Subject: Small delta picking robot with its own frame

Hello,

We pack small flat parts from trays into blisters and want a compact three-axis delta picking robot that stands on its own frame over the machine bed. Our customers run small cells on two shifts, and we expect to sell 80 robots a year.

It has to work anywhere in a field 400 mm across and 100 mm high, starting just above the bed. The rating is 1 kg at the tool: 25 mm up, 305 mm across, 25 mm down and back again in 0.5 s, returning to a place within ±0.1 mm. The tool face must be ISO 9409-1-31.5-4-M5. The first job is picking parts of up to 20 g by vacuum. The tool must not sink when the power fails, and after a collision with a tray the robot should be running again within 15 minutes.

With its arms in any position it must stay under 750 mm high and inside a circle of 1 m. A tray 500 mm wide and 60 mm high must slide in between the supports. Two of our fitters carry it, so 25 kg is the limit, without the cabinet. Our beds have M6 threads and keyways 10 mm wide and 5 mm deep, placed to your drawing. Some customers have only a plain bench.

Our cabinet stands apart and supplies 220 V servo drives and vacuum at -0.6 bar through a 4 mm hose. Its leads end in a size 22-14 power plug to MIL-DTL-5015 and a 19-pin M23 plug. Rooms reach 30 °C and have cardboard dust, and the drives must be easy to wipe clean. The cell has its own guard.

A small precision machine shop will build it in batches of about ten. It can't carry any tool above €3,000, and one fitter assembles each robot. We need a build cost of no more than €6,000 without the cabinet.

Regards,
Purchasing and engineering

The designer's answer:

## What 0.5 seconds asks for

The cycle there and back leaves about 0.2 s for each 305 mm traverse. With a smooth cycloidal move, the peak speed is 2 × 0.305 / 0.2 = 3.05 m/s and the peak acceleration 2π × 0.305 / 0.2² = 48 m/s². Tool, platform and half the rods come to about 1 + 0.4 + 0.36 = 1.76 kg, so the moving end needs 84 N. Every gram there costs motor torque, so the motors stay on the frame.

The other load cases are an arm running away at full speed, a tray caught by the tool, and a power failure.

## Choices that shape the robot

| Question | Chosen | Also weighed | Why it loses |
|---|---|---|---|
| Supports | Three splayed legs | Four legs on the 1 m circle | They still pass the tray (413 × 1.414 - 50 = 534 mm), but rock on a plain bench and add a tube, head and foot |
| Drives | Motor, reducer and arm in line, hung under the plate | Upright motors on right-angle gearboxes | They fit the height, but need three bevel stages and covers above the plate |
| Reducer | Planetary, 1 arcmin in place of the 3 modelled | Strain-wave, almost without backlash | Its price, three times over, strains the €6,000 |
| Rod joints | Open sockets held on balls by springs | Closed rod-end bearings | The rods swing 23° sideways; common rod ends allow about 15°, and don't part in a collision |
| Leg tubes | Carbon, 45 × 39 mm | Aluminium | 10 K of warming lengthens 546 mm by 0.13 mm, more than the repeatability asked for |

## Fitting the field under 750 mm

The shoulders lie 68 mm from the robot's axis and 495 mm above the bed. Arms are 225 mm and rods 510 mm, and the lines through the platform's pairs of balls lie 47 mm from its centre. Over the whole field the arms then move from 43° above level to 38° below. The controller's limits are 45° and 40°.

Rods of 600 mm would swing less to the side, but would lift the shoulders by about 100 mm and the raised elbows to about 770 mm. With 510 mm the elbows reach 495 + 225 sin 46° + 12.5 = 669 mm at the stop.

## Shoulder torque, speed and heat

Each shoulder has a 400 W servo and a 20:1 reducer.

- **Torque:** 1.27 × 20 × 0.94 = 24 N m rated and 71 N m peak. The reducer bears 40 and 80 N m. The cycle takes up to 18 N m rms, an estimate still to be tested.
- **Speed:** 3000 × 6 / 20 = 900°/s. At the top of the field a traverse through the centre asks for up to about 650°/s, and one that ends at the field's edge for about 730°/s.
- **Holding:** the brake gives 1.3 × 20 = 26 N m. All 1.76 kg on one arm, with the arm's own weight, is about 5 N m. The tool can sag a little before the brakes have closed. The cabinet's servo drives must hold the arms on their stored energy until then; whether it lasts has to be worked out and tested.

The reducer's own output bearings carry the arm. Under a closed cover the motor needs a way out for its heat, estimated at 35 W. An aluminium bar and a soft pad lead it into the plate: 3 W/m K × 0.00255 m² / 0.003 m = 2.5 W/K, or 14 K across the pad.

## Joints that let go in a collision

Each rod ends in an open socket with an acetal liner on a 16 mm hardened ball. At each end of a rod pair one spring pulls the two sockets together with 13 + 5.5 × 8.6 = 60 N. The liner wraps the ball to 78° from its pole, so without friction a joint holds 60 × tan 78° = 282 N along a straight rod and 236 N at 23° of side swing. The cycle puts an estimated 93 to 112 N in a rod, depending on the height of the load. A caught tray pulls the joints apart, and they go back by hand; springs that were overstretched are changed.

## Stopping a runaway arm

One degree past each limit, a lug on the hub meets an 8 mm polyurethane block on a post of the drive bracket. The blow is estimated at 30 J and 15 kN. It bends the 10 mm lug to about 360 MPa, beyond 6061-T6, so arm and bracket are 7075-T6.

## Pieces at 80 robots a year

Casting dies, and injection moulds for most of these pieces, cost more than €3,000, so shapes come from cutting, bending, one forming tool and one print.

| Piece | Material | Process and what it asks |
|---|---|---|
| Top plate | 6061-T6 | Laser blank from 20 mm plate, milled to 17 |
| Leg heads, feet | 6061-T6 | Milled square to the leg, then on an angle plate for the 8° faces |
| Drive brackets | 7075-T6 | Milled; reducer seat and bore in one set-up |
| Upper arms, platform | 7075-T6 | Milled from plate |
| Heat bridges, cover blocks | 6061-T6 | Sawn from flat bar, drilled |
| Covers | ABS | Vacuum formed with 1° draft; one tool for all three, one cover with an extra notch |
| Ball studs | Stainless 420 | Turned, hardened, ground |
| Rod ends | 6061-T6 | Turned, then milled |
| Liners, rollers | Acetal | Turned; the liner's ball seat is milled |
| Spring pins | Stainless 303 | Turned, press land ground |
| Spring bails | Stainless 301 | Bent from 1.6 mm spring wire |
| Cup stem | 6061-T6 | Turned from hexagon bar |
| Connector box | 6061-T6 | Milled from a block |
| Cable guide | PA12 | Sintered from powder |

Servos, reducers, carbon tubes, springs, keys, sockets, suction cup, hot-surface signs and fittings are bought. The tubes come cut square in matched sets and stand on their sockets' floors, so their length sets the length of legs and rods.

## Cables that never move

All motor cables are fixed under the plate. Those of two drives run between the hubs in the guide and cross the second of the plate's three lobes to the connector box on its edge, where the cabinet's plugs fit. The vacuum hose is the only moving line. It follows one arm and one rod, with a loop at each joint.

## One fitter's order of work

1. Bond legs and rods in jigs; fit liners, pins and rollers.
2. Dowel and screw the legs to the plate and bolt down the feet.
3. Fit heat bridges, connector box, cables and guide.
4. Build each drive with its arm, then dowel and screw it under the plate and plug it in.
5. Pin each arm level to set its zero. Set the rods on their balls a pair at a time and hook on the springs.
6. Fit the hose and covers, and stick a hot-surface sign on each lobe of the plate.

For service, four screws free a cover, and both motor plugs are then in reach.

## Check against the brief

| Target | Verdict |
|---|---|
| Field 400 × 100 mm | Met: cup lip 1 to 101 mm above the bed, arms at -43° to 38° |
| 1 kg cycle in 0.5 s | To be tested: 18 of 24 N m rms estimated |
| Two shifts | Not shown: 16 × 3600 / 0.5 = 115,000 cycles a day. The life of reducers, springs, liners and hose has to be worked out, and the open joints need a long run in cardboard dust |
| ±0.1 mm | Not met yet: 3 arcmin is 0.2 mm at the elbow, the whole band. Reducers of 1 arcmin are needed, 0.07 mm there. Two-stage ones this small are seldom so fine, so a supplier has to be found first, and the tool then has to be tested |
| Tool face | Met: 40 mm face with a 20 mm recess, four M5 and a 5 mm dowel hole on 31.5 mm |
| 20 g by vacuum | To be tested: the 8 mm cup pulls 3.0 N; 0.02 × (9.8 + 48 / 0.5) = 2.1 N is needed at a friction of 0.5 |
| Tool held without power | Not met yet: closed brakes hold 26 against about 5 N m, but the sag before they close isn't known |
| Running 15 minutes after a collision | To be tested; overstretched springs must be changed |
| Under 750 mm, inside 1 m | Met: 669 mm with an arm at its stop, about 690 mm with that stop crushed; 881 mm over the feet |
| 500 × 60 mm tray | Met: about 560 mm between the legs |
| 25 kg | Met by estimate: 22.5 kg |
| Bed or plain bench | Met: on the bed, each foot has two 6.6 mm holes for M6 screws, and keys stand 4 mm into the 5 mm keyways. On a plain bench they are left out, and six fully threaded M6 × 80 bolts with washers and nuts, packed with the robot, hold the feet through a top up to 50 mm thick. At a friction of 0.3 the weight alone holds only 0.3 × 22.5 × 9.8 = 66 N against the cycle's 84 N; bolts drawn to just 500 N each add 0.3 × 6 × 500 = 900 N |
| Cabinet's plugs and hose | Met: a 22-14 socket, a 19-pin M23 socket and a push-in fitting for 4 mm hose |
| 30 °C and dust | Heat to be tested: the plate may reach 65 °C, enough to burn a hand that rests on it. So a 50 mm hot-surface sign lies over each motor, and work on the warm robot needs gloves. The drives' smooth covers wipe clean, but aren't sealed; what dust does once it enters at the cable notches has to be tested |
| No tool above €3,000 | Not costed; the covers' forming tool is the only shaped one, and needs a quote before release |
| €6,000 | Not costed. Planetary reducers, the shared cover tool and sawn blocks serve it; carbon legs and finer reducers work against it. All pieces and the fitter's hours must be priced first |

Open points and limits that remain:

- With the platform high, one runaway shoulder brings a rod to a leg from about 32° on. No stop on a single shoulder can prevent that without cutting the field, so the controller must limit the tool's place, and a new zero is proved at low speed. That doesn't hold a drive that ignores its controller, so this stays open: please tell us whether your servo drives cut the power themselves when an arm strays from its command.
- A full blow on a stop overloads the reducer. The blocks are then changed and the reducer is checked. How far the blow overloads it isn't worked out yet: the torque in the gears must stay under the maker's emergency limit, or the blocks must become thicker and softer.
- The full 24 N m on all three axes can't be held for long under the covers.
- The cup suits light parts only; the 1 kg is for tools on the ISO face.
- The elbows swing out between the legs, so the guard is essential.

The model that follows doesn't yet show the finer reducers, nor how your drives hold the arms. The bench bolts aren't in it either, so they must be ordered separately, with their washers and nuts. Please don't release the robot until the reducers, that hold, the open points above and the cost are settled.

design.py (build123d, millimetres) builds the pieces and their assembly, and ends with product, the parts list, where each made piece names the folder of its shop programs. Its other words: bodies: what moves as one, the first standing still; joins: how the copies of a body hold; joints: a tree, each at 0 in the pose drawn; loops: pins that close a linkage; couples: gears, screws, belts and cables; springs: their two ends; cables: drawn only; order: each copy with the way it comes from, and how far; show: about six seconds of the product at work; stands: false if it is held, hung or bolted down; mounted: what a wall, door or bench holds; yearly: how many are made in a year; spec: the ratings, loads, sizes and flows of such a product; drives: what moves each axis; tools: tool points with their payload; unit: two parts of one bought reducer or screw. Part 1 of 3:

FILE: design.py
import math

from build123d import *


UP = (Align.CENTER, Align.CENTER, Align.MIN)
DOWN = (Align.CENTER, Align.CENTER, Align.MAX)
SIDES = (-1, 1)

# Mounting. Each sole is bolted flat on the machine's bed, whose face is at BED_Z. The robot never stands on its keys (DIN 6885 A, tight in the feet):
# they hang in keyways of the bed, 10 wide and 5 deep, and are left out on a plain bench.
KEY_Y, KEY_W, KEY_H, KEY_L, KEY_SEAT, KEY_PRESS = 402, 10, 8, 45, 4, 0.02
BED_Z = KEY_H - KEY_SEAT

# Axes and links. In a drive's frame x runs out along the arm and y along the shoulder axis, toward the motor.
DRIVE_ANGLES = (0, 120, 240)
SHOULDER_R = 68
SHOULDER_DROP = 45  # plate's underside to the shoulder axis
ARM_L = 225
ROD_L = 510
PAIR = 90  # ball to ball
PLATFORM_R = 47
PLATFORM_AT = (20, 2, BED_Z + 56)
ARM_RANGE = (-45, 40)  # the controller's limits, from level, positive downward
RATIO, LAST_STAGE = 20, 4  # planetary stages of 5 and 4

# Top plate
PLATE_TOP, PLATE_T = BED_Z + 557, 17
PLATE_Z = PLATE_TOP - PLATE_T
SHOULDER_Z = PLATE_Z - SHOULDER_DROP
LOBE_FRONT, LOBE_KINK, LOBE_END = 26, 131, 248
LOBE_W, LOBE_END_W, LOBE_R, KINK_R = 91, 62, 25, 35
NOTCH_X, NOTCH_Y, NOTCH_R = 66, -17, 7  # the notch that the arm rises into
WEB_X, WEB_Y, WEB_T = 100, -52, 7  # the thin web between two lobes
RECESS_R = 4.5
BRACKET_SCREWS = [(-34, 33), (34, 33), (-6, 60), (34, 60)]  # x from the shoulder axis
BRACKET_DOWELS = [(-20, 33), (16, 60)]
COVER_SCREW_Y = (91, 217)
HEAD_SCREWS = [(-15.5, 226), (15.5, 226), (-10, 239), (10, 239)]
HEAD_DOWELS = [(-15.5, 209), (15.5, 209)]
SPARE_R = 50.5  # three M4 on top, for a valve or a camera
SIGN_SIDE, SIGN_T, SIGN_R, SIGN_Y = 50, 0.5, 3, 150  # a hot-surface sign over each motor: the plate may reach 65 degrees
BRACKET_SINK, COVER_SINK, HEAD_SINK = 9, 7, 7  # counterbore depths
DOWEL_D, DOWEL_L, DOWEL_DEPTH = 5, 12, 7
DOWEL_SEAT, DOWEL_SOCKET = DOWEL_DEPTH + 1, DOWEL_L - DOWEL_DEPTH + 1.5  # hole depths: pressed end, free end
PLATE_TAP, BRACKET_TAP, HOSE_TAP, STUD_TAP, HEAD_TAP, SOCKET_TAP = 13, 16, 9, 17, 14, 8  # blind threads

# Screws to ISO 4762: head diameter, key, pitch, clearance hole, counterbore
CAP = {3: (5.5, 2.5, 0.5, 3.4, 6.5), 4: (7, 3, 0.7, 4.5, 8), 5: (8.5, 4, 0.8, 5.5, 10), 6: (10, 5, 1, 6.6, 11), 8: (13, 6, 1.25, 9, 15)}
PITCH = {d: row[2] for d, row in CAP.items()} | {10: 1.5}
CLEAR = {d: row[3] for d, row in CAP.items()}
CBORE = {d: row[4] for d, row in CAP.items()}

# Cover
COVER_EDGE_R, COVER_GAP = 23, 0.3
COVER_WALL = 2  # the mean of the formed wall, and its size at the blocks' seats; drawn even
COVER_DRAFT = 1
COVER_KEEL = [(104, 96), (120, 94.3), (138, 88.8), (162, 82.7), (195, 79), (LOBE_END + 2, 75)]  # y, depth below the plate
CABLE_NOTCH, CABLE_NOTCH_R = (81, 62, 19), 8  # y at the rim, y at its floor, depth
INLET_NOTCH = (116, 178, 27)  # from y to y, depth: in the second cover's outer wall, facing the connector box
BLOCK_L, BLOCK_W, BLOCK_H = 16, 9, 12  # tapped blocks, glued inside the rim

# Drive bracket
BRACKET_W, BRACKET_T, BRACKET_BELOW, BRACKET_R = 82, 14, 48, 22
SHELF_X, SHELF_END, SHELF_T, SHELF_R = -14, 67, 12, 3
BRACKET_BACK = LOBE_FRONT + BRACKET_T
REDUCER_SINK = 6

# End stops. One degree past either limit the hub's lug meets a polyurethane block, flat on flat, on a post of the bracket. Arm, platform and 1 kg at full speed, with the motor still
# at its peak, bring up to 30 J and 15 kN; the blocks end that short of 48 and -54 degrees. After such a hit they are changed and the reducer is checked
BUFFER_FROM, BUFFER_T, BUFFER_W, OVERRUN = 33, 8, LOBE_FRONT, 1
BUFFER_L = {-1: 14, 1: 18}  # below the hub, for the rising arm, and above it, for the falling one
STOP_NOSE, STOP_R = {-1: (11, -36), 1: (0, 31.5)}, 3  # each post's corner toward the arm

# Heat bridge: a bar and a soft pad, 2.5 W/K, lead the motor's heat into the plate; the bar's front is mitred along the cables' slant.
# The rated cycle (25 x 305 x 25 in 0.5 s with 1 kg) takes up to 18 N m rms of a drive and loses 35 W there, 75 W in all: the plate warms by 35 K at most, that motor by 14 K more
BRIDGE_W, BRIDGE_T, BRIDGE_L, BRIDGE_Y, BRIDGE_SINK = 40, 12, 67, 146, 5.5
BRIDGE_SCREWS = (-20, 20)
GAP_PAD_W, GAP_PAD_T = 38, 3.5  # squeezed to 3

# Planetary reducer, 60 mm frame; output face to ISO 9409-1-31.5
FRAME, FRAME_CORNER_D, FRAME_PCD = 60, 78, 70
REDUCER_PILOT, REDUCER_NOSE, REDUCER_FLANGE_T, GEAR_CASE_L, REDUCER_L = 56, 17, 10, 38, 64
OUTPUT_D, OUTPUT_PCD, OUTPUT_RECESS_D, OUTPUT_RECESS = 40, 31.5, 20, 4
OUTPUT_BEARING = (40, 52, 7)  # 71808 angular contact, a pair
INPUT_BEARING = (25, 42, 9)  # 6905
RING_D = 48  # the gears are drawn at their pitch circles
CLAMP_Z, CLAMP_Y = 55, 10.5

# AC servo, 60 mm frame: pilot 50, four holes on 70, shaft 14 x 30
MOTOR_PILOT, MOTOR_SHAFT_D, MOTOR_SHAFT_L, MOTOR_FLANGE_T = 50, 14, 30, 7
STATOR_FROM, STATOR_TO, STATOR_D, ROTOR_D = 22, 58, 52, 29
MOTOR_BODY_L, MOTOR_L, ENCODER_CAP_D = 95, 119, 46
FRONT_BEARING, REAR_BEARING = (15, 35, 11), (10, 30, 9)  # 6202, 6200
REAR_BEARING_Z, BRAKE_Z, ENCODER_Z = 65, 76, 104
BRAKE_CASE_D = 58
POWER_PLUG_Z, POWER_PLUG_DROP = 25.5, 12  # on the motor's outer side, where a hand reaches it with the cover off; its lead rises well behind the cover's front block
PLUG_D, PLUG_H, PLUG_REACH, PLUG_KEY_D, PLUG_KEY_H, PLUG_SINK, PLUG_TAP = 20, 10.6, 16, 14, 5, 3.5, 8
M8_SOCKET_L, M8_PLUG_H, M8_PLUG_REACH = 7, 12.5, 16  # IEC 61076-2-104, on the motor's tail

# Upper arm
HUB_R, HUB_BLEND_R, HUB_FACE = 28, 18, BRACKET_BACK - REDUCER_NOSE
ARM_H, ELBOW_R, ARM_NOSE_R = 28, 9.5, 150
ARCH_R, ARCH_TOP, ARCH_BLEND_R = 42, 4, 60
ROOT_W, CROSS_W, ARM_CHAMFER = 20, 42, 1
ARM_TAPER = [(44, ROOT_W / 2), (188, 17), (212, CROSS_W / 2)]  # x, half width
ZERO_HOLE_X = 36.5  # a 5 mm pin through arm and bracket sets the arm level
SPIGOT_D, SPIGOT_H, HUB_BORE, HUB_SINK = 19.97, 3, 12, 15
LUG_REACH, LUG_W, LUG_ANGLE, LUG_R, LUG_TIP_R = 52, 10, 188, 8.5, 1
ARM_POCKETS, ARM_WALL, ARM_POCKET_R = [(45, 72), (88, 119), (135, 168)], 3, 4.5
HOSE_SCREWS = (80, 127)

# Ball joints and rods
BALL_D, NECK_D, NECK_L, STUD_HEX, STUD_HEX_FROM, STUD_THREAD_L = 16, 8, 12, 13, 16, 12
NECK_R = 1.5
BALL_FLAT = 0.2  # faced off the pole, so that the wheel runs out and leaves no pip in the liner
STUD_SEAT = (PAIR - CROSS_W) / 2
STUD_COLLAR_D, STUD_RELIEF_D, STUD_RELIEF_L, STUD_RELIEF_R = 14.5, 6.2, 2.5, 0.75
HEAD_D, HEAD_BLEND_R, SLEEVE_D, END_L, RELIEF = 25, 2, 19.5, 72, (12.5, 31)
LINER_D, LINER_DEPTH, LINER_R, LINER_PRESS, BALL_PLAY = 19, 9.5, 5, 0.05, 0.1
# The liner wraps the ball to 78 degrees from its pole and then flares. With the spring's 60 N and no friction it holds 60 (tan 78 cos s - sin s) along a rod that is swung aside by s:
# 282 N straight and 236 N at the field's edge (23 degrees), against 93 N in the rated cycle. Only a crash parts a joint, and its springs are then changed
LINER_WRAP, LINER_SINK = 78, 1
BARB_H, BARB_FROM, BARB_L, SEAT_LEAD_IN = 0.3, 2.8, 1.4, 0.5  # the ring that snaps the liner into its seat
ROD_D, ROD_BORE, ROD_BOND, GLUE = 17, 15, 30, 0.1
VENT_D = 3  # lets the air out of a tube while it is bonded
PIN_Z, PIN_D, PIN_L = 34, 5, 43
LAND_D, LAND_PRESS, COLLAR_D, COLLAR_SEAT, PIN_RELIEF, SPOT_FACE_D = 6, 0.015, 7.6, 8.5, 0.8, 8  # the pin is pressed in up to its collar
CLIP_GROOVE_D, CLIP_D, CLIP_T = 4, 9, 0.7  # DIN 6799
ROLLER_FROM, ROLLER_L, ROLLER_D, ROLLER_NECK_D, ROLLER_BORE, ROLLER_RIM, ROLLER_GROOVE = 10, 8, 11, 8, 5.2, 1.5, 2.2
WASHER_D, WASHER_BORE, WASHER_T = 10, 5.3, 1  # ISO 7089, the groove's outer wall
CLIP_AT = ROLLER_FROM + ROLLER_L + WASHER_T + 0.1
BAIL_WIRE, BAIL_REACH, BAIL_WRAP, BAIL_ANGLE, BAIL_BEND_R = 1.6, 25, 215, 50, 3
BAIL_Y = ROLLER_FROM + ROLLER_L - ROLLER_GROOVE / 2
HOOK_R = (ROLLER_NECK_D + BAIL_WIRE) / 2 + 0.15
SPRING_D, SPRING_WIRE, SPRING_COILS = 12.5, 1.6, 8

# Platform and tool
BAR_D, DECK_T, DECK_BOSS_D = 16, 6, 18
TOOL_FACE_D, TOOL_FACE_DROP, TOOL_PCD, TOOL_PILOT_D, TOOL_PILOT_DEPTH = 40, 10, 31.5, 20, 4  # ISO 9409-1-31.5-4-M5
STEM_SEAT = TOOL_FACE_DROP - TOOL_PILOT_DEPTH
STEM_HEX, STEM_L, STEM_CONE_L, STEM_THREAD_L, POST_D, POST_L, AIR_D = 14, 18, 3.5, STEM_SEAT + BAR_D / 2 + 1, 4.2, 3.5, 2
POST_BARB_D, POST_BARB_L, STEM_BORE = 4.9, 1.5, 3
CUP_D, CUP_H, CUP_NECK_D = 8.5, 10.5, 6
TOOL_DROP = STEM_SEAT + STEM_L + STEM_CONE_L + CUP_H
HOSE_D, FITTING_H, TIE_Z = 4, 16.7, (100, 255, 425)  # the hose is tied to one rod

# Legs
LEAN, LEG_TOP_Y, LEG_TOP_Z, LEG_FREE = 8, 283, BED_Z + 513, 466
LEG_D, LEG_BORE, SOCKET_D, TAB_REACH, TAB_R, SOCKET_FILLET = 45, 39, 50, 75, 2, 3
HEAD_L, HEAD_DEPTH, HEAD_STEP_Y, TAB_T = 67, 45, -50, 11
FOOT_DEPTH, FOOT_SOCKET_L, PAD_T = 35, 40, 19
FOOT_HOLE_Y, FOOT_HOLE_X = 421, 15.5
FOOT_Y = LEG_TOP_Y + LEG_FREE * math.sin(math.radians(LEAN))
FOOT_Z = LEG_TOP_Z - LEG_FREE * math.cos(math.radians(LEAN))

# Connector box, on the outer edge of the second lobe, where no rod comes at any setting of the shoulders. Its x runs out from that edge, its y along it from the kink, its z up from the plate's underside.
# It is open toward the cover only, and its lower half stands back from the motor's plug
TAPER = math.degrees(math.atan((LOBE_W - LOBE_END_W) / 2 / (LOBE_END - LOBE_KINK)))
LOBES = [Rot(0, 0, a) * Pos(SHOULDER_R, 0) for a in DRIVE_ANGLES]
LOBE_EDGE = LOBES[1] * Pos(LOBE_W / 2, LOBE_KINK) * Rot(0, 0, TAPER)
BOX_GAP, BOX_W, BOX_FROM, BOX_TO, BOX_TOP, BOX_BOTTOM, BOX_STEP = 2, 54, -20, 68, 3, -84, (15, -30)
BOX_WALL, BOX_END_T, BOX_FLOOR, BOX_R = 3, 10, 7, 8.5
TONGUE_T, TONGUE_Z, SOCKET_BACK, SOCKET_FLANGE_T = 7, (1, 15), 20, 2.5
BOX_SCREWS = (12, 36, 60)  # M4 in the plate's edge
AIR_PORT, AIR_BORE, AIR_TAP = (10, BOX_BOTTOM + BOX_END_T / 2), 4.2, 7  # a passage through the bottom wall, M5 at both ends
BOX_EARTH, PLATE_EARTH = (30, -44, 70), (29, 153, 25)  # M4 on the box's floor and under the second lobe: place, and the way that the lug points
# Sockets: place on the box's face, flange, screw spacing, cut-out, back shell, coupling thread, pins in each ring
POWER_SOCKET = ((28, -18), 41.3, 31.75, 33, 31.8, 34.9, (1, 6, 12))  # MIL-DTL-5015, shell 22, insert 22-14
ENCODER_SOCKET = ((32, -61), 28, 22.6, 23, 19.8, 23, (1, 6, 12))  # M23

# Cable ways, all fixed and close under the plate. The cables of the first and third drives leave their covers on a slant, over the motor and through the notch, and run between the hubs
# in a guide; they then cross the second lobe, on the same slant, to the connector box
POWER_D, SIGNAL_D, POWER_BEND, SIGNAL_BEND = 9, 5.5, 28, 18
SLANT, SLANT_Y = 40, 100  # its angle to x, and where it crosses the motor's axis
TRACK_X = 1.5  # the guide's track beside a hub, from the robot's axis
GUIDE_T, GUIDE_W, GUIDE_BOSS_D, GUIDE_FORK_D, GUIDE_SINK = 18, 14, 13, 20, 6
GROOVES = [(9.4, 8.5), (5.9, 14.7)]  # width and depth: the power cable lies on the plate, and the encoder cable under it
GRIP_L, GRIP_BITE = 8, 1.2  # at each end the grooves are shallower, and the screws clamp the cables against the plate
GUIDE_SCREW, FORK_SCREW = (-57, 66), (4.5, 6)  # at each end, in that drive's frame, and in the fork
FORK_TIP, FORK_TIP_R = (-15, -2), 0.6
P_CLIPS = {4: (10, 1.2, 4.4, 10), 5: (10, 1.2, 4.4, 10.5), 8: (10, 1.2, 4.4, 12)}  # width, thickness, hole, cable to screw
POWER_CLIP, SIGNAL_CLIP = 8, 5  # each is under its cable's size, and grips it
POWER_CLIP_X, LANE_X, LANE_CLIP_Y = 5, 25.5, (187, 116)  # on the slant, and in the lane beside the heat bridge
SMALL_WASHER = (9, 4.3, 0.8)  # ISO 7089 M4


def polar(r, angle):
    return r * math.cos(math.radians(angle)), r * math.sin(math.radians(angle))


def turned(point, angle):
    return tuple(Vector(point).rotate(Axis.Z, angle))[:len(point)]


def on_plate(points):
    """Points of one lobe, with x from the shoulder axis, on all three lobes."""
    return [turned((SHOULDER_R + x, y), a) for a in DRIVE_ANGLES for x, y in points]


def on_slant(x, aside=0):
    """The point of the cables' slant at that x, moved aside toward the hub."""
    dx, dy = polar(aside, SLANT - 90)
    return x + dx, SLANT_Y + x * math.tan(math.radians(SLANT)) + dy


def spot(place, *point):
    return (place * Pos(*point)).position


def way(place, *direction):
    return spot(place, *direction) - place.position


def under_lobe(k, x, y, facing):
    """A place on the plate's underside, with z downward."""
    return LOBES[k] * Pos(x, y) * Rot(0, 0, facing) * Rot(180, 0, 0)


def corners_near(sketch, points):
    return [sketch.vertices().sort_by_distance((*p, 0))[0] for p in points]


def half_section(points):
    """A turned piece's outline, as (radius, z), ready to revolve."""
    return Plane.XZ * Face(Wire.make_polygon([(r, z, 0) for r, z in points]))


def cover_block(side, y):
    """A block's screw, and the way that the cover's wall faces there."""
    slant = math.radians(TAPER) * (y > LOBE_KINK)
    x = LOBE_W / 2 - (y - LOBE_KINK) * math.tan(slant) - (COVER_WALL + GLUE + BLOCK_W / 2) / math.cos(slant)
    return side * x, y, 90 - side * (90 - math.degrees(slant))


COVER_BLOCKS = [cover_block(side, y) for y in COVER_SCREW_Y for side in SIDES]
COVER_SCREWS = [block[:2] for block in COVER_BLOCKS]
FRAME_HOLES = [polar(FRAME_PCD / 2, a) for a in range(45, 360, 90)]
OUTPUT_DOWEL, *OUTPUT_HOLES = [polar(OUTPUT_PCD / 2, a) for a in range(0, 360, 45)]
STOP_ANGLES = {side: LUG_ANGLE - limit - side * OVERRUN for side, limit in zip(SIDES, ARM_RANGE)}  # where the lug points as it meets each buffer
TOOL_DOWEL, TOOL_HOLES = (TOOL_PCD / 2, 0), [polar(TOOL_PCD / 2, a) for a in range(45, 360, 90)]
BRIDGE_HOLES = on_plate([(0, BRIDGE_Y + y) for y in BRIDGE_SCREWS])
EDGE_HOLES = [LOBE_EDGE * Pos(0, y, PLATE_T / 2) * Rot(0, 90, 0) for y in BOX_SCREWS]  # z points out of the edge
GUIDE_HOLES = [*on_plate([GUIDE_SCREW]), FORK_SCREW]
FAR_DRIVES = (0, 2)  # those whose cables run through the guide
CLIPS = [*[(POWER_CLIP, under_lobe(k, *on_slant(POWER_CLIP_X), SLANT - 90)) for k in FAR_DRIVES],
         *[(SIGNAL_CLIP, under_lobe(k, -LANE_X, y, facing)) for k in FAR_DRIVES for y, facing in zip(LANE_CLIP_Y, (0, 180))], (SIGNAL_CLIP, under_lobe(1, LANE_X, LANE_CLIP_Y[0], 180))]
EARTH_SPOT = under_lobe(1, *PLATE_EARTH)
M4_HOLES = [*GUIDE_HOLES, *[tuple(spot(place, P_CLIPS[size][3], 0))[:2] for size, place in CLIPS], tuple(EARTH_SPOT.position)[:2]]


def socket_holes(socket):
    return [(i * socket[2] / 2, j * socket[2] / 2) for i in SIDES for j in SIDES]


def plate_outline():
    out, back = SHOULDER_R + LOBE_W / 2, SHOULDER_R - LOBE_W / 2
    corners = [(WEB_X, WEB_Y, 5), (NOTCH_X, NOTCH_Y, NOTCH_R), (NOTCH_X, LOBE_FRONT, NOTCH_R), (out, LOBE_FRONT, 2), (out, LOBE_KINK, KINK_R),
               (SHOULDER_R + LOBE_END_W / 2, LOBE_END, LOBE_R), (SHOULDER_R - LOBE_END_W / 2, LOBE_END, LOBE_R), (back, LOBE_KINK, NOTCH_R)]
    with BuildSketch() as outline:
        Polygon(*[turned(c[:2], a) for a in DRIVE_ANGLES for c in corners], align=None)
        for *corner, radius in corners:
            fillet(corners_near(outline, [turned(corner, a) for a in DRIVE_ANGLES]), radius)
    return outline.sketch


def web_recess():
    """The wedge under a web: between the next lobe's side and the line y = WEB_Y, open outward."""
    side = SHOULDER_R - LOBE_W / 2
    tip = (-2 * side - WEB_Y * math.sqrt(3), WEB_Y)
    with BuildSketch() as recess:
        Polygon(tip, turned((side, LOBE_KINK + 2), -120), (WEB_X + 20, turned((side, LOBE_KINK), -120)[1]), (WEB_X + 20, WEB_Y), align=None)
        fillet(corners_near(recess, [tip]), RECESS_R)
    return recess.sketch


def make_top_plate():
    with BuildPart() as plate:
        extrude(plate_outline(), PLATE_T)
        for angle in DRIVE_ANGLES:
            extrude(web_recess().rotate(Axis.Z, angle), PLATE_T - WEB_T, dir=(0, 0, 1), mode=Mode.SUBTRACT)
        with Locations(Plane.XY.offset(PLATE_T)):
            with Locations(on_plate(BRACKET_SCREWS)):
                CounterBoreHole(CLEAR[6] / 2, CBORE[6] / 2, BRACKET_SINK)
            with Locations(on_plate(COVER_SCREWS)):
                CounterBoreHole(CLEAR[3] / 2, CBORE[3] / 2, COVER_SINK)
            with PolarLocations(SPARE_R, 3):
                Hole(2, PLATE_TAP)
        with Locations([Location((*p, 0), (180, 0, 0)) for p in on_plate(HEAD_SCREWS)]):
            CounterBoreHole(CLEAR[6] / 2, CBORE[6] / 2, HEAD_SINK)
        with Locations(on_plate(BRACKET_DOWELS)):
            Cylinder(DOWEL_D / 2, DOWEL_SEAT, align=UP, mode=Mode.SUBTRACT)
        with Locations([(*p, PLATE_T) for p in on_plate(HEAD_DOWELS)]):
            Cylinder(DOWEL_D / 2, DOWEL_SEAT, align=DOWN, mode=Mode.SUBTRACT)
        with Locations(M4_HOLES):
            Cylinder(2, PLATE_TAP, align=UP, mode=Mode.SUBTRACT)
        with Locations(BRIDGE_HOLES):
            Cylinder(2.5, PLATE_TAP, align=UP, mode=Mode.SUBTRACT)
        with Locations(EDGE_HOLES):
            Cylinder(2, PLATE_TAP, align=DOWN, mode=Mode.SUBTRACT)
    return plate.part


def tub(inset, over=0):
    """The cover's body, inset from its outside, and longer by "over" at the rim and the open end. The origin is on the shoulder axis."""
    front, top = LOBE_FRONT - over, SHOULDER_DROP - COVER_GAP + over
    half, end_half = LOBE_W / 2, LOBE_END_W / 2
    keel = [(y, SHOULDER_DROP - depth + inset) for y, depth in COVER_KEEL]
    with BuildPart() as body:
        with BuildSketch(Plane.XY.offset(top)) as plan:
            Polygon((half, 0), (half, LOBE_KINK), (end_half, LOBE_END), (-end_half, LOBE_END), (-half, LOBE_KINK), (-half, 0), align=None)
            fillet(corners_near(plan, [(s * half, LOBE_KINK) for s in SIDES]), KINK_R)
            fillet(corners_near(plan, [(s * end_half, LOBE_END) for s in SIDES]), LOBE_R)
            if inset or over:
                offset(amount=over * math.tan(math.radians(COVER_DRAFT)) - inset)
        extrude(amount=-2 * top - 10, taper=COVER_DRAFT)
        with BuildSketch(Plane.YZ):
            with BuildLine():
                Polyline(keel[-1], (keel[-1][0], top), (front, top), (front, keel[0][1]), keel[0])
                Spline(*keel, tangents=[(1, 0), (1, 0.07)])
            make_face()
        extrude(amount=LOBE_W, both=True, mode=Mode.INTERSECT)
        fillet([e for e in body.edges() if e.bounding_box().max.Z < 0 and e.center().Y > front + 1], COVER_EDGE_R - inset)
    return body.part


def cable_notch():
    rim_y, floor_y, depth = CABLE_NOTCH
    with BuildSketch() as notch:
        Polygon((LOBE_FRONT, SHOULDER_DROP - depth), (floor_y, SHOULDER_DROP - depth), (rim_y, SHOULDER_DROP), (LOBE_FRONT, SHOULDER_DROP), align=None)
        fillet(corners_near(notch, [(floor_y, SHOULDER_DROP - depth)]), CABLE_NOTCH_R)
    return Plane.YZ * notch.sketch


def make_cover():
    with BuildPart() as cover:
        add(tub(0))
        add(tub(COVER_WALL, over=5), mode=Mode.SUBTRACT)
        extrude(cable_notch(), LOBE_W, dir=(-1, 0, 0), mode=Mode.SUBTRACT)
    return cover.part


def inlet_notch():
    start, end, depth = INLET_NOTCH
    with BuildSketch() as notch:
        with Locations(((start + end) / 2, SHOULDER_DROP)):
            RectangleRounded(end - start, 2 * depth, CABLE_NOTCH_R)
    return Plane.YZ * notch.sketch


def make_inlet_cover():
    """The second drive's cover, which lets the cables in from the connector box."""
    with BuildPart() as cover:
        add(make_cover())
        extrude(inlet_notch(), LOBE_W, dir=(1, 0, 0), mode=Mode.SUBTRACT)
    return cover.part


def make_cover_block():
    """The screw enters at the origin; the face toward +x lies on the cover's wall."""
    with BuildPart() as block:
        with BuildSketch(Plane.XZ):
            Polygon((-BLOCK_W / 2, 0), (-BLOCK_W / 2, -BLOCK_H), (BLOCK_W / 2 - BLOCK_H * math.tan(math.radians(COVER_DRAFT)), -BLOCK_H), (BLOCK_W / 2, 0), align=None)
        extrude(amount=BLOCK_L / 2, both=True)
        Hole(1.5)
    return block.part


def bracket_outline():
    with BuildSketch() as outline:
        with Locations((0, SHOULDER_DROP)):
            Rectangle(BRACKET_W, SHOULDER_DROP + BRACKET_BELOW, align=(Align.CENTER, Align.MAX))
        fillet(outline.vertices().group_by(Axis.Y)[0], BRACKET_R)
    return outline.sketch


def shelf_outline():
    with BuildSketch() as outline:
        with Locations((SHELF_X, SHOULDER_DROP)):
            Rectangle(BRACKET_W / 2 - SHELF_X, SHELF_T, align=(Align.MIN, Align.MAX))
        fillet(outline.vertices().group_by(Axis.Y)[0], SHELF_R)
    return outline.sketch


def stop_outline(side):
    """The post below or above the hub: a wedge whose seat lies along the lug, out to the bracket's edge. The upper one also bears on the plate."""
    inner, outer = (turned((r, -side * (LUG_W / 2 + BUFFER_T + GLUE)), STOP_ANGLES[side]) for r in (BUFFER_FROM - 1, BRACKET_W))
    with BuildSketch() as outline:
        Polygon(inner, outer, (STOP_NOSE[side][0], outer[1]), STOP_NOSE[side], align=None)
        fillet(corners_near(outline, [STOP_NOSE[side]]), STOP_R)
        add(bracket_outline(), mode=Mode.INTERSECT)
    return outline.sketch


def make_drive_bracket():
    face = Plane.XZ.offset(-LOBE_FRONT)
    with BuildPart() as bracket:
        extrude(face * bracket_outline(), BRACKET_T, dir=(0, 1, 0))
        extrude(face * shelf_outline(), SHELF_END - LOBE_FRONT, dir=(0, 1, 0))
        with Locations(face):
            Hole(REDUCER_PILOT / 2, BRACKET_T)
            with Locations(FRAME_HOLES):
                CounterBoreHole(CLEAR[5] / 2, CBORE[5] / 2, REDUCER_SINK, BRACKET_T)
            with Locations((ZERO_HOLE_X, 0)):
                Hole(DOWEL_D / 2, BRACKET_T)
        chamfer([e for e in bracket.edges().filter_by(GeomType.CIRCLE) if abs(e.radius - REDUCER_PILOT / 2) < 0.01], 0.5)
        for side in SIDES:
            extrude(face * stop_outline(side), BUFFER_W, dir=(0, -1, 0))
        with Locations(Plane.XY.offset(SHOULDER_DROP)):
            with Locations(BRACKET_SCREWS):
                Hole(3, BRACKET_TAP)
            with Locations(BRACKET_DOWELS):
                Hole(DOWEL_D / 2, DOWEL_SOCKET)
    return bracket.part


def bridge_outline(width):
    mitre = width / 2 * math.tan(math.radians(SLANT))
    with BuildSketch() as outline:
        Polygon((-width / 2, -BRIDGE_L / 2 - mitre), (width / 2, mitre - BRIDGE_L / 2), (width / 2, BRIDGE_L / 2), (-width / 2, BRIDGE_L / 2), align=None)
    return outline.sketch


def make_heat_bridge():
    """Its face on the plate is z = 0, and the pad lies underneath."""
    with BuildPart() as bridge:
        extrude(bridge_outline(BRIDGE_W), -BRIDGE_T)
        with Locations([Location((0, y, -BRIDGE_T), (180, 0, 0)) for y in BRIDGE_SCREWS]):
            CounterBoreHole(CLEAR[5] / 2, CBORE[5] / 2, BRIDGE_SINK)
    return bridge.part


def track(k, short=0, z=0):
    """The line of the first or third drive's cables through the guide, in the plate's frame. Beside the second hub the two lie side by side, the first drive's on the inside of the bend."""
    aside = POWER_D * (k == 0)
    end, bend = -LOBE_W / 2 - polar(short, SLANT)[0], TRACK_X - SHOULDER_R
    trunk_bend = on_slant(bend + aside - polar(aside, SLANT - 90)[0], aside)
    cos, sin = polar(1, DRIVE_ANGLES[k] - DRIVE_ANGLES[1])
    fork = (bend + aside, (TRACK_X - (TRACK_X + aside) * cos) / sin)
    corners = [spot(LOBES[k], *on_slant(x), z) for x in (end, bend)] + [spot(LOBES[1], *point, z) for point in (fork, trunk_bend, on_slant(end, aside))]
    with BuildLine() as line:
        FilletPolyline(*corners, radius=(POWER_BEND, POWER_BEND, POWER_BEND + POWER_D - aside))
    return line.wire()


def make_cable_guide():
    """It hangs under the plate, whose underside is z = 0, and shuts the cables in where they pass the three stop lugs."""
    with BuildPart() as guide:
        with BuildSketch():
            for k in FAR_DRIVES:
                trace(track(k), GUIDE_W)
            with Locations(GUIDE_HOLES):
                Circle(GUIDE_BOSS_D / 2)
            with Locations(FORK_SCREW):
                Circle(GUIDE_FORK_D / 2)
        extrude(amount=-GUIDE_T)
        for width, depth in GROOVES:
            for short, bite in ((0, GRIP_BITE), (GRIP_L, 0)):
                with BuildSketch() as grooves:
                    for k in FAR_DRIVES:
                        trace(track(k, short), width)
                    if width > POWER_D:  # the two grooves run together, and the wedge between them ends round
                        fillet(corners_near(grooves, [FORK_TIP]), FORK_TIP_R)
                extrude(amount=bite - depth, mode=Mode.SUBTRACT)
        with Locations([Location((*p, -GUIDE_T), (180, 0, 0)) for p in GUIDE_HOLES]):
            CounterBoreHole(CLEAR[4] / 2, CBORE[4] / 2, GUIDE_SINK)
    return guide.part


def arm_outline():
    """The arm from the side: hub, beam, the arch that clears the spring, and the crosspiece."""
    half, elbow = ARM_H / 2, Vector(ARM_L, 0)
    blend_x = math.sqrt((HUB_R + HUB_BLEND_R) ** 2 - (half + HUB_BLEND_R) ** 2)
    on_hub = [Vector(blend_x, s * (half + HUB_BLEND_R)).normalized() * HUB_R for s in SIDES]
    nose = Vector(ARM_L - math.sqrt((ARM_NOSE_R - ELBOW_R) ** 2 - (ARM_NOSE_R - half) ** 2), half - ARM_NOSE_R)
    arch = Vector(ARM_L - math.sqrt((ARCH_R + ELBOW_R) ** 2 - (ARCH_R - ARCH_TOP) ** 2), ARCH_TOP - ARCH_R)
    belly = Vector(arch.X - math.sqrt((ARCH_R + ARCH_BLEND_R) ** 2 - (ARCH_BLEND_R - half - arch.Y) ** 2), ARCH_BLEND_R - half)
    over, under = elbow + (elbow - nose).normalized() * ELBOW_R, elbow + (arch - elbow).normalized() * ELBOW_R
    turn = arch + (belly - arch).normalized() * ARCH_R
    with BuildSketch() as outline:
        with BuildLine():
            ThreePointArc(on_hub[0], (-HUB_R, 0), on_hub[1])
            RadiusArc(on_hub[1], (blend_x, half), -HUB_BLEND_R)
            Line((blend_x, half), (nose.X, half))
            RadiusArc((nose.X, half), over, ARM_NOSE_R)
            ThreePointArc(over, (ARM_L + ELBOW_R, 0), under)
            RadiusArc(under, turn, -ARCH_R)
            RadiusArc(turn, (belly.X, -half), ARCH_BLEND_R)
            Line((belly.X, -half), (blend_x, -half))
            RadiusArc((blend_x, -half), on_hub[0], -HUB_BLEND_R)
        make_face()
    return outline.sketch


def with_lug(shape):
    """An outline with the stop lug that runs between the two buffers."""
    with BuildSketch() as outline:
        add(shape)
        with Locations(polar(LUG_REACH / 2, LUG_ANGLE)):
            RectangleRounded(LUG_REACH, LUG_W, LUG_TIP_R, rotation=LUG_ANGLE)
        roots = [v for v in outline.vertices() if abs(math.hypot(v.X, v.Y) - HUB_R) < 0.01]
        fillet([min(roots, key=lambda v: math.dist((v.X, v.Y), polar(HUB_R, LUG_ANGLE + s * 10))) for s in SIDES], LUG_R)
    return outline.sketch


def boss_outline():
    with BuildSketch() as boss:
        Circle(HUB_R)
    return with_lug(boss.sketch)


def arm_pocket(start, end):
    (x0, y0), (x1, y1) = ARM_TAPER[:2]
    half = [y0 + (y1 - y0) * (x - x0) / (x1 - x0) - ARM_WALL for x in (start, end)]
    with BuildSketch() as pocket:
        Polygon((start, -half[0]), (end, -half[1]), (end, half[1]), (start, half[0]), align=None)
        fillet(pocket.vertices(), ARM_POCKET_R)
    return pocket.sketch


def make_upper_arm():
    plan = [(-HUB_R - 5, ROOT_W / 2), *ARM_TAPER, (ARM_L + ELBOW_R + 5, CROSS_W / 2)]
    with BuildPart() as arm:
        extrude(Plane.XZ * arm_outline(), CROSS_W, both=True)
        with BuildSketch():
            Polygon(*[(x, -y) for x, y in plan], *plan[::-1], align=None)
        extrude(amount=HUB_R + 5, both=True, mode=Mode.INTERSECT)
        flanks = arm.faces().filter_by(lambda f: abs(f.normal_at().Y) > 0.9)
        chamfer(flanks.edges().filter_by(Axis.Z, reverse=True), ARM_CHAMFER)
        with BuildSketch(Plane.XZ):  # beside the boss the chamfer stops short
            add(arm_outline())
            Circle(HUB_R + ARM_CHAMFER, mode=Mode.INTERSECT)
        extrude(amount=-ROOT_W / 2)
        with BuildSketch(Plane.XZ):
            Circle(HUB_R)
        extrude(amount=-HUB_FACE)
        extrude(Plane.XZ * boss_outline(), HUB_FACE, dir=(0, 1, 0))  # the lug, on the reducer's side only
        with BuildSketch(Plane.XZ.offset(-HUB_FACE)):
            Circle(SPIGOT_D / 2)
        extrude(amount=-SPIGOT_H)
        chamfer(arm.faces().sort_by(Axis.Y)[-1].edges(), 0.5)
        with Locations(Plane.XZ.offset(ROOT_W / 2)):
            Hole(HUB_BORE / 2)
            with Locations(OUTPUT_HOLES):
                CounterBoreHole(CLEAR[5] / 2, CBORE[5] / 2, HUB_SINK, ROOT_W / 2 + HUB_FACE)
            with Locations((ZERO_HOLE_X, 0)):
                Hole(DOWEL_D / 2)
        with Locations(Plane.XZ.offset(-HUB_FACE)):
            with Locations(OUTPUT_DOWEL):
                Cylinder(DOWEL_D / 2, DOWEL_SEAT, align=UP, mode=Mode.SUBTRACT)
        with Locations(*[Location((ARM_L, s * CROSS_W / 2, 0), (-s * 90, 0, 0)) for s in SIDES]):
            Hole(4, STUD_TAP)  # M8 for the ball studs
        for start, end in ARM_POCKETS:
            extrude(Plane.XY.offset(ARM_H / 2 - ARM_WALL) * arm_pocket(start, end), ARM_H, dir=(0, 0, -1), mode=Mode.SUBTRACT)
        with Locations([(x, 0, -ARM_H / 2) for x in HOSE_SCREWS]):
            Cylinder(2, HOSE_TAP, align=UP, mode=Mode.SUBTRACT)
    return arm.part


def make_ball_stud():
    r, end = BALL_D / 2, STUD_SEAT + STUD_THREAD_L
    pole = BALL_FLAT - r
    rim = (math.sqrt(r ** 2 - pole ** 2), pole)
    root = math.sqrt((r + NECK_R) ** 2 - (NECK_D / 2 + NECK_R) ** 2)
    blend = Vector(NECK_D / 2 + NECK_R, root).normalized() * r
    with BuildPart() as stud:
        with BuildSketch(Plane.XZ) as section:
            with BuildLine():
                ThreePointArc(rim, (r, 0), blend)
                RadiusArc(blend, (NECK_D / 2, root), NECK_R)
                Polyline((NECK_D / 2, root), (NECK_D / 2, NECK_L), (STUD_COLLAR_D / 2, STUD_HEX_FROM), (STUD_COLLAR_D / 2, STUD_SEAT), (STUD_RELIEF_D / 2, STUD_SEAT),
                         (STUD_RELIEF_D / 2, STUD_SEAT + STUD_RELIEF_L), (4, STUD_SEAT + STUD_RELIEF_L), (4, end - 1), (3, end), (0, end), (0, pole), rim)
            make_face()
            fillet(corners_near(section, [(STUD_RELIEF_D / 2, z) for z in (STUD_SEAT, STUD_SEAT + STUD_RELIEF_L)]), STUD_RELIEF_R)
        revolve(axis=Axis.Z)
        with BuildSketch(Plane.XY.offset(NECK_L)):
            Circle(BALL_D)
            RegularPolygon(STUD_HEX / 2, 6, major_radius=False, mode=Mode.SUBTRACT)
        extrude(amount=STUD_SEAT - NECK_L, mode=Mode.SUBTRACT)
    return stud.part


BLEND_Z = math.sqrt((HEAD_D / 2 + HEAD_BLEND_R) ** 2 - (SLEEVE_D / 2 + HEAD_BLEND_R) ** 2)
ON_HEAD = Vector(SLEEVE_D / 2 + HEAD_BLEND_R, BLEND_Z).normalized() * HEAD_D / 2


def make_rod_end():
    """The ball's centre is the origin; the socket opens toward +x. The tube stands on the sleeve's floor, which is vented into the pin's hole."""
    r, shank, bore = HEAD_D / 2, SLEEVE_D / 2, ROD_D / 2 + GLUE
    with BuildPart() as end:
        with BuildSketch(Plane.XZ):
            with BuildLine():
                ThreePointArc((0, -r), (r, 0), ON_HEAD)
                RadiusArc(ON_HEAD, (shank, BLEND_Z), HEAD_BLEND_R)
                Polyline((shank, BLEND_Z), (shank, END_L), (bore + 0.4, END_L), (bore, END_L - 0.4), (bore, END_L - ROD_BOND), (VENT_D / 2, END_L - ROD_BOND), (VENT_D / 2, PIN_Z), (0, PIN_Z), (0, -r))
            make_face()
        revolve(axis=Axis.Z)
        with BuildSketch(Plane.XZ):
            Polygon((0, -r - 1), (r + 1, -r - 1), (r + 1, RELIEF[1]), (shank + 0.1, RELIEF[1]), (0, RELIEF[0]), align=None)
        extrude(amount=HEAD_D, both=True, mode=Mode.SUBTRACT)
        with BuildPart(mode=Mode.SUBTRACT) as seat:
            with BuildSketch(Plane.YZ):
                Circle(LINER_D / 2)
            extrude(amount=-LINER_DEPTH)
            fillet(seat.faces().sort_by(Axis.X)[0].edges(), LINER_R)
            with BuildSketch(Plane.YZ.offset(0.1 - BARB_FROM)):
                Circle(LINER_D / 2 + BARB_H + 0.05)
            extrude(amount=-BARB_L - 0.2)
            with Locations(Plane.YZ):
                Cone(LINER_D / 2, LINER_D / 2 + SEAT_LEAD_IN, SEAT_LEAD_IN, align=DOWN)
        with Locations(Location((0, COLLAR_SEAT, PIN_Z), (-90, 0, 0))):
            Cylinder(SPOT_FACE_D / 2, shank, align=UP, mode=Mode.SUBTRACT)
            Cone(LAND_D / 2, LAND_D / 2 + 0.3, 0.3, align=DOWN, mode=Mode.SUBTRACT)
            Cylinder(LAND_D / 2, SLEEVE_D, align=DOWN, mode=Mode.SUBTRACT)
    return end.part


def make_socket_liner():
    r, outside = (BALL_D + BALL_PLAY) / 2, (LINER_D + LINER_PRESS) / 2
    flare = polar(r, LINER_WRAP - 90)
    mouth = flare[0] - (flare[1] + LINER_SINK) / math.tan(math.radians(LINER_WRAP))
    with BuildPart() as liner:
        with Locations((0, 0, -LINER_SINK)):
            Cylinder(outside, LINER_DEPTH - LINER_SINK, align=DOWN)
        fillet(liner.faces().sort_by(Axis.Z)[0].edges(), LINER_R + 0.1)
        with Locations((0, 0, -BARB_FROM)):
            Cone(outside, LINER_D / 2 + BARB_H, BARB_L, align=DOWN)
        with BuildSketch(Plane.XZ):
            with BuildLine():
                RadiusArc((0, -r), flare, -r)
                Polyline(flare, (mouth, -LINER_SINK), (0, -LINER_SINK), (0, -r))
            make_face()
        revolve(axis=Axis.Z, mode=Mode.SUBTRACT)
    return liner.part


def make_spring_pin():
    """A journal for a roller at each end; between them the land that is pressed in, and its collar toward +z."""
    journal, land, collar, shank, end = PIN_D / 2, (LAND_D + LAND_PRESS) / 2, COLLAR_D / 2, SLEEVE_D / 2, PIN_L / 2
    with BuildPart() as pin:
        revolve(half_section([(0, -end), (journal - 0.4, -end), (journal, 0.4 - end), (journal, -shank), (land - 0.3, -shank), (land, 0.6 - shank), (land, COLLAR_SEAT - PIN_RELIEF),
                              (land - 0.2, COLLAR_SEAT - PIN_RELIEF), (land - 0.2, COLLAR_SEAT), (collar, COLLAR_SEAT), (collar, shank), (journal, shank), (journal, end - 0.4), (journal - 0.4, end), (0, end)]), Axis.Z)
        for side in SIDES:
            with BuildSketch(Plane.XY.offset(side * CLIP_AT)):
                Circle(PIN_D)
                Circle(CLIP_GROOVE_D / 2, mode=Mode.SUBTRACT)
            extrude(amount=side * (CLIP_T + 0.05), mode=Mode.SUBTRACT)
    return pin.part


def make_roller():
    """The bail's hook lies between the rim and the washer."""
    bore, neck, rim, groove = ROLLER_BORE / 2, ROLLER_NECK_D / 2, ROLLER_D / 2, ROLLER_L - ROLLER_GROOVE
    with BuildPart() as roller:
        revolve(half_section([(bore, 0), (neck, 0), (neck, groove - ROLLER_RIM), (rim, groove - ROLLER_RIM), (rim, groove), (neck, groove),
                              (neck, ROLLER_L - 0.3), (neck - 0.3, ROLLER_L), (bore, ROLLER_L)]), Axis.Z)
    return roller.part


BAIL_TILT = math.degrees(math.asin(HOOK_R / BAIL_REACH))
BAIL_PLANE = Plane.XY.rotated((0, BAIL_TILT, 0))
BAIL_STRAIGHT = math.sqrt(BAIL_REACH ** 2 - HOOK_R ** 2) - BAIL_BEND_R - (BAIL_Y - BAIL_BEND_R) / math.tan(math.radians(BAIL_ANGLE))


def make_spring_bail():
    """Two hooks round the rollers, whose axis is y, and a vee with its tip on +x."""
    def at(u, y, w):
        return BAIL_PLANE.from_local_coords((u, y, w))

    knee = BAIL_STRAIGHT + BAIL_BEND_R * math.tan(math.radians(BAIL_ANGLE / 2))
    end_u, end_w = polar(HOOK_R, 90 + BAIL_WRAP)
    tip = knee + BAIL_Y / math.tan(math.radians(BAIL_ANGLE))
    with BuildPart() as bail:
        with BuildLine() as path:
            FilletPolyline(at(0, BAIL_Y, HOOK_R), at(knee, BAIL_Y, HOOK_R), at(tip, 0, HOOK_R), at(knee, -BAIL_Y, HOOK_R), at(0, -BAIL_Y, HOOK_R), radius=BAIL_BEND_R)
            for y in (BAIL_Y, -BAIL_Y):
                ThreePointArc(at(0, y, HOOK_R), at(-HOOK_R, y, 0), at(end_u, y, end_w))
        wire = path.wire()
        with BuildSketch(Plane(wire @ 0, z_dir=wire % 0)):
            Circle(BAIL_WIRE / 2)
        sweep(path=wire)
    return bail.part


def make_spring():
    """As fitted, along z about its middle; each loop lies in the xz plane and hooks a bail's tip."""
    r = (SPRING_D - SPRING_WIRE) / 2
    eye = PAIR / 2 - BAIL_REACH + (BAIL_WIRE + SPRING_WIRE) / 2 + 0.02 - r
    body, short = 2 * (eye - r), 0.06
    pitch = body / SPRING_COILS
    with BuildPart() as spring:
        with BuildLine() as path:
            coil = add(Edge.make_helix(pitch, body - 2 * short * pitch, r, center=(0, 0, short * pitch - body / 2)).rotate(Axis.Z, 360 * short)).edge()
            for side, end in zip(SIDES, (0, 1)):
                rise = (r, 0, side * (body / 2 + 2.2))
                Spline(coil @ end, rise, tangents=[(coil % end) * side, (0, 0, side)])
                Line(rise, (r, 0, side * eye))
                ThreePointArc((r, 0, side * eye), (0, 0, side * (eye + r)), (-r * math.cos(math.radians(20)), 0, side * (eye - r * math.sin(math.radians(20)))))
        wire = path.wire()
        with BuildSketch(Plane(wire @ 0, z_dir=wire % 0)):
            Circle(SPRING_WIRE / 2)
        sweep(path=wire)
    return spring.part


def platform_outline():
    inner, outer, half = PLATFORM_R - BAR_D / 2, PLATFORM_R + BAR_D / 2, CROSS_W / 2
    with BuildSketch() as outline:
        Polygon(*[turned(p, a) for a in DRIVE_ANGLES for p in ((inner, -half), (outer, -half), (outer, half), (inner, half))], align=None)
        fillet(corners_near(outline, [turned((inner, s * half), a) for a in DRIVE_ANGLES for s in SIDES]), 4.5)
    return outline.sketch


def make_platform():
    with BuildPart() as platform:
        extrude(platform_outline(), BAR_D / 2, both=True)
        for side in SIDES:
            with BuildSketch(Plane.XY.offset(side * DECK_T / 2)):
                RegularPolygon(PLATFORM_R - BAR_D / 2, 3, major_radius=False, rotation=60)
                Circle(DECK_BOSS_D / 2, mode=Mode.SUBTRACT)
            extrude(amount=side * BAR_D, mode=Mode.SUBTRACT)
        for angle in DRIVE_ANGLES:
            with BuildSketch(Plane.XZ.rotated((0, 0, angle))):
                with Locations((PLATFORM_R, 0)):
                    Rectangle(BAR_D, 2 * BAR_D, align=(Align.MIN, Align.CENTER))
                    Circle(BAR_D / 2, mode=Mode.SUBTRACT)
            extrude(amount=CROSS_W / 2 + 5, both=True, mode=Mode.SUBTRACT)
        with Locations(*[Rot(0, 0, a) * Location((PLATFORM_R, s * CROSS_W / 2, 0), (-s * 90, 0, 0)) for a in DRIVE_ANGLES for s in SIDES]):
            Hole(4, STUD_TAP)  # M8 for the ball studs
        Cylinder(TOOL_FACE_D / 2, TOOL_FACE_DROP, align=DOWN)
        with Locations(Location((0, 0, -TOOL_FACE_DROP), (180, 0, 0))):
            CounterBoreHole(5, TOOL_PILOT_D / 2, TOOL_PILOT_DEPTH)  # M10 for the cup stem
            with Locations(TOOL_HOLES):
                Hole(2.5)
            with Locations(TOOL_DOWEL):
                CounterSinkHole(DOWEL_D / 2, DOWEL_D / 2 + 0.3, counter_sink_angle=90)
        chamfer([e for e in platform.faces().sort_by(Axis.Z)[0].edges() if e.radius > DOWEL_D], 0.5)
    return platform.part


def make_cup_stem():
    """Its shoulder is z = 0; M10 into the platform, an M5 air port on top, which stands clear of the platform so that the fitting seals on it."""
    corner, post = STEM_HEX / math.sqrt(3), -STEM_L - STEM_CONE_L
    tip = post - POST_L - POST_BARB_L
    with BuildPart() as stem:
        revolve(half_section([(AIR_D / 2, tip), (POST_D / 2 - 0.3, tip), (POST_BARB_D / 2, post - POST_L), (POST_D / 2, post - POST_L), (POST_D / 2, post), (CUP_NECK_D / 2, post), (corner + 0.1, -STEM_L),
                              (corner + 0.1, 0), (3.9, 0), (3.9, 3), (5, 3), (5, STEM_THREAD_L - 1), (4, STEM_THREAD_L), (2.5, STEM_THREAD_L), (2.5, STEM_THREAD_L - 7),
                              (STEM_BORE / 2, STEM_THREAD_L - 7), (STEM_BORE / 2, -STEM_L), (AIR_D / 2, -STEM_L - 0.3)]), Axis.Z)
        with BuildSketch():
            RegularPolygon(STEM_HEX / 2, 6, major_radius=False)
        extrude(amount=2 * STEM_L, both=True, mode=Mode.INTERSECT)
    return stem.part


def make_suction_cup():
    neck, lip = CUP_NECK_D / 2, CUP_D / 2
    outside = [(neck, 0), (neck, 0.6 - POST_L), (lip, -POST_L - 1.5), (lip, -POST_L - 2.2), (neck - 0.2, -POST_L - 4.2), (lip, -CUP_H)]
    with BuildPart() as cup:
        revolve(half_section([*outside, *[(r - 0.9, z) for r, z in outside[:1:-1]], (POST_BARB_D / 2 + 0.05, 0.05 - POST_L), (2, 0.05 - POST_L), (2, 0)]), Axis.Z)
    return cup.part


def socket_outline(way):
    """A leg socket with its tab, which points along y to that side."""
    with BuildSketch() as outline:
        Circle(SOCKET_D / 2)
        with Locations((0, way * TAB_REACH / 2)):
            Rectangle(SOCKET_D, TAB_REACH)
        fillet(outline.vertices().group_by(Axis.Y)[0 if way < 0 else -1], TAB_R)
    return outline.sketch


def level(height):
    """The level plane at that height over a socket's mouth, in the frame of the leaning leg."""
    return Plane.XY.rotated((-LEAN, 0, 0)).offset(height)

def socket_seat(depth):
    """The bore for a leg tube, along +z from its mouth; the tube stands on its floor."""
    bore = LEG_D / 2 + GLUE
    return half_section([(0, 0), (bore + 0.5, 0), (bore, 0.5), (bore, depth), (0, depth)])


HEAD_SEAT = PLATE_TOP - LEG_TOP_Z


def make_leg_head():
    """The socket's mouth is the origin; z runs up the leg, the tab points to -y."""
    with BuildPart() as head:
        with BuildSketch(level(HEAD_SEAT)):
            Circle(2 * TAB_REACH)
        extrude(amount=HEAD_L)
        Cylinder(SOCKET_D / 2, HEAD_L, align=UP, rotation=(0, 0, 90))
        fillet(head.edges().filter_by(GeomType.ELLIPSE), SOCKET_FILLET)
        extrude(socket_outline(-1), HEAD_L, mode=Mode.INTERSECT)
        with BuildSketch(level(HEAD_SEAT + TAB_T)):
            with Locations((0, HEAD_STEP_Y)):
                Rectangle(2 * SOCKET_D, TAB_REACH, align=(Align.CENTER, Align.MAX))
        extrude(amount=HEAD_L, mode=Mode.SUBTRACT)
        revolve(socket_seat(HEAD_DEPTH), Axis.Z, mode=Mode.SUBTRACT)
        with Locations(level(HEAD_SEAT)):
            with Locations([(x, y - LEG_TOP_Y) for x, y in HEAD_SCREWS]):
                Cylinder(3, HEAD_TAP, align=UP, mode=Mode.SUBTRACT)
            with Locations([(x, y - LEG_TOP_Y) for x, y in HEAD_DOWELS]):
                Cylinder(DOWEL_D / 2, DOWEL_SOCKET, align=UP, mode=Mode.SUBTRACT)
    return head.part


FOOT_SOLE = BED_Z - FOOT_Z


def keyway():
    with BuildSketch() as slot:
        with Locations((0, KEY_Y - FOOT_Y)):
            SlotOverall(KEY_L + 0.2, KEY_W - KEY_PRESS)
    return slot.sketch


def make_foot():
    """The socket's mouth is the origin; z runs up the leg, the pad points to +y."""
    with BuildPart() as foot:
        with Locations((0, 0, -FOOT_SOCKET_L)):
            Cylinder(2 * TAB_REACH, FOOT_SOCKET_L, align=DOWN)
        Cylinder(SOCKET_D / 2, FOOT_SOCKET_L, align=DOWN, rotation=(0, 0, -90))
        fillet(foot.edges().filter_by(GeomType.CIRCLE).filter_by(lambda e: e.radius < SOCKET_D).sort_by(Axis.Z)[0], SOCKET_FILLET)
        extrude(socket_outline(1), -2 * FOOT_SOCKET_L, mode=Mode.INTERSECT)
        split(bisect_by=level(FOOT_SOLE), keep=Keep.TOP)
        with BuildSketch(level(FOOT_SOLE + PAD_T)):
            with Locations((0, SOCKET_D - 10)):
                Rectangle(2 * SOCKET_D, TAB_REACH, align=(Align.CENTER, Align.MIN))
        extrude(amount=PAD_T, mode=Mode.SUBTRACT)
        revolve(socket_seat(FOOT_DEPTH).rotate(Axis.X, 180), Axis.Z, mode=Mode.SUBTRACT)
        with Locations(level(FOOT_SOLE)):
            with Locations([(s * FOOT_HOLE_X, FOOT_HOLE_Y - FOOT_Y) for s in SIDES]):
                Cylinder(CLEAR[6] / 2, PAD_T, align=UP, mode=Mode.SUBTRACT)
        extrude(level(FOOT_SOLE) * keyway(), KEY_SEAT, mode=Mode.SUBTRACT)
        Hole(VENT_D / 2)
    return foot.part


def box_outline(top=BOX_TOP):
    """The box from its open side, in y and z."""
    with BuildSketch() as outline:
        Polygon((BOX_FROM, top), (BOX_FROM, BOX_STEP[1]), BOX_STEP, (BOX_STEP[0], BOX_BOTTOM), (BOX_TO, BOX_BOTTOM), (BOX_TO, top), align=None)
        fillet(corners_near(outline, [BOX_STEP, (BOX_FROM, BOX_STEP[1])]), BOX_R)
    return Plane.YZ * outline.sketch


def box_pocket():
    front, step, back, top, shelf, bottom = BOX_FROM + BOX_WALL, BOX_STEP[0] + BOX_WALL, BOX_TO - BOX_END_T, BOX_TOP - BOX_WALL, BOX_STEP[1] + BOX_WALL, BOX_BOTTOM + BOX_END_T
    with BuildSketch() as pocket:
        Polygon((front, top), (front, shelf), (step, shelf), (step, bottom), (back, bottom), (back, top), align=None)
        fillet(pocket.vertices(), BOX_R)
    return Plane.YZ * pocket.sketch


def make_connector_box():
    """In the frame of the lobe's edge. The tongue bears on that edge and keeps the box off the cover."""
    with BuildPart() as box:
        extrude(Pos(BOX_GAP, 0) * box_outline(), BOX_W - BOX_GAP, dir=(1, 0, 0))
        with Locations((0, BOX_FROM, TONGUE_Z[0])):
            Box(TONGUE_T, BOX_TO - BOX_FROM, TONGUE_Z[1] - TONGUE_Z[0], align=Align.MIN)
        extrude(box_pocket(), BOX_W - BOX_FLOOR, dir=(1, 0, 0), mode=Mode.SUBTRACT)
        with Locations(Plane.XZ.offset(-BOX_TO)):
            for socket in (POWER_SOCKET, ENCODER_SOCKET):
                with Locations(socket[0]):
                    Cylinder(socket[3] / 2, SOCKET_BACK + 0.5, align=UP, mode=Mode.SUBTRACT)
                    with Locations(socket_holes(socket)):
                        Cylinder(1.5, SOCKET_TAP, align=UP, mode=Mode.SUBTRACT)
            with Locations(AIR_PORT):
                Cylinder(AIR_BORE / 2, BOX_TO - BOX_STEP[0], align=UP, mode=Mode.SUBTRACT)
            with Locations([(*AIR_PORT, depth) for depth in (0, BOX_TO - BOX_STEP[0] - AIR_TAP)]):
                Cylinder(2.5, AIR_TAP, align=UP, mode=Mode.SUBTRACT)
        with Locations(Plane.YZ.offset(TONGUE_T)):
            with Locations([(y, PLATE_T / 2) for y in BOX_SCREWS]):
                Hole(CLEAR[4] / 2, TONGUE_T)
        with Locations(Plane.YZ.offset(BOX_W)):
            with Locations(BOX_EARTH[:2]):
                Hole(2, BOX_FLOOR)
    return box.part


# Bought parts

def make_tube(outside, bore, length):
    with BuildPart() as tube:
        with BuildSketch():
            Circle(outside / 2)
            Circle(bore / 2, mode=Mode.SUBTRACT)
        extrude(amount=length)
    return tube.part


def make_foot_key():
    with BuildPart() as key:
        with BuildSketch():
            SlotOverall(KEY_L, KEY_W)
        extrude(amount=KEY_H)
        chamfer(key.edges().filter_by(Axis.Z, reverse=True), 0.4)
    return key.part


def make_stop_buffer(side):
    with BuildPart() as buffer:
        Box(BUFFER_L[side], BUFFER_T, BUFFER_W, align=(Align.MIN, Align.CENTER, Align.MIN))
    return buffer.part


def make_gap_pad():
    """Drawn free: the drive squeezes it."""
    with BuildPart() as pad:
        extrude(bridge_outline(GAP_PAD_W), -GAP_PAD_T)
    return pad.part


def make_warning_sign():
    """A triangle that stands upright for a reader at the lobe's end."""
    with BuildPart() as sign:
        with BuildSketch() as triangle:
            RegularPolygon(SIGN_SIDE / math.sqrt(3), 3, rotation=30)
            fillet(triangle.vertices(), SIGN_R)
        extrude(amount=SIGN_T)
    return sign.part


def make_bearing(bore, outside, width):
    """One piece, with the gap between its rings sunk on each face."""
    r0, r1 = bore / 2 + 0.02, outside / 2
    a, b = r0 + (r1 - r0) / 4, r1 - (r1 - r0) / 4
    with BuildPart() as bearing:
        revolve(half_section([(r0, 0), (a, 0), (a, 1), (b, 1), (b, 0), (r1, 0), (r1, width), (b, width), (b, width - 1), (a, width - 1), (a, width), (r0, width)]), Axis.Z)
    return bearing.part


def make_output_seal():
    """Drawn free: its case is pressed into the housing and its lip is stretched over the output."""
    case, lip = OUTPUT_BEARING[1] / 2 + 0.15, OUTPUT_D / 2 - 0.6
    with BuildPart() as seal:
        revolve(half_section([(case, 0), (case, 3.5), (case - 1.2, 3.5), (case - 1.2, 1), (lip + 2.2, 1), (lip + 1.6, 3.2), (lip + 0.4, 3.2), (lip, 2.5), (lip + 1.2, 0)]), Axis.Z)
    return seal.part


def frame_square(scalloped=False):
    with BuildSketch() as square:
        Rectangle(FRAME, FRAME)
        Circle(FRAME_CORNER_D / 2, mode=Mode.INTERSECT)
        if scalloped:
            with Locations([polar(FRAME_PCD / 2 + 7, a) for a in range(45, 360, 90)]):
                RectangleRounded(21, 21, 5.5, mode=Mode.SUBTRACT)
    return square.sketch
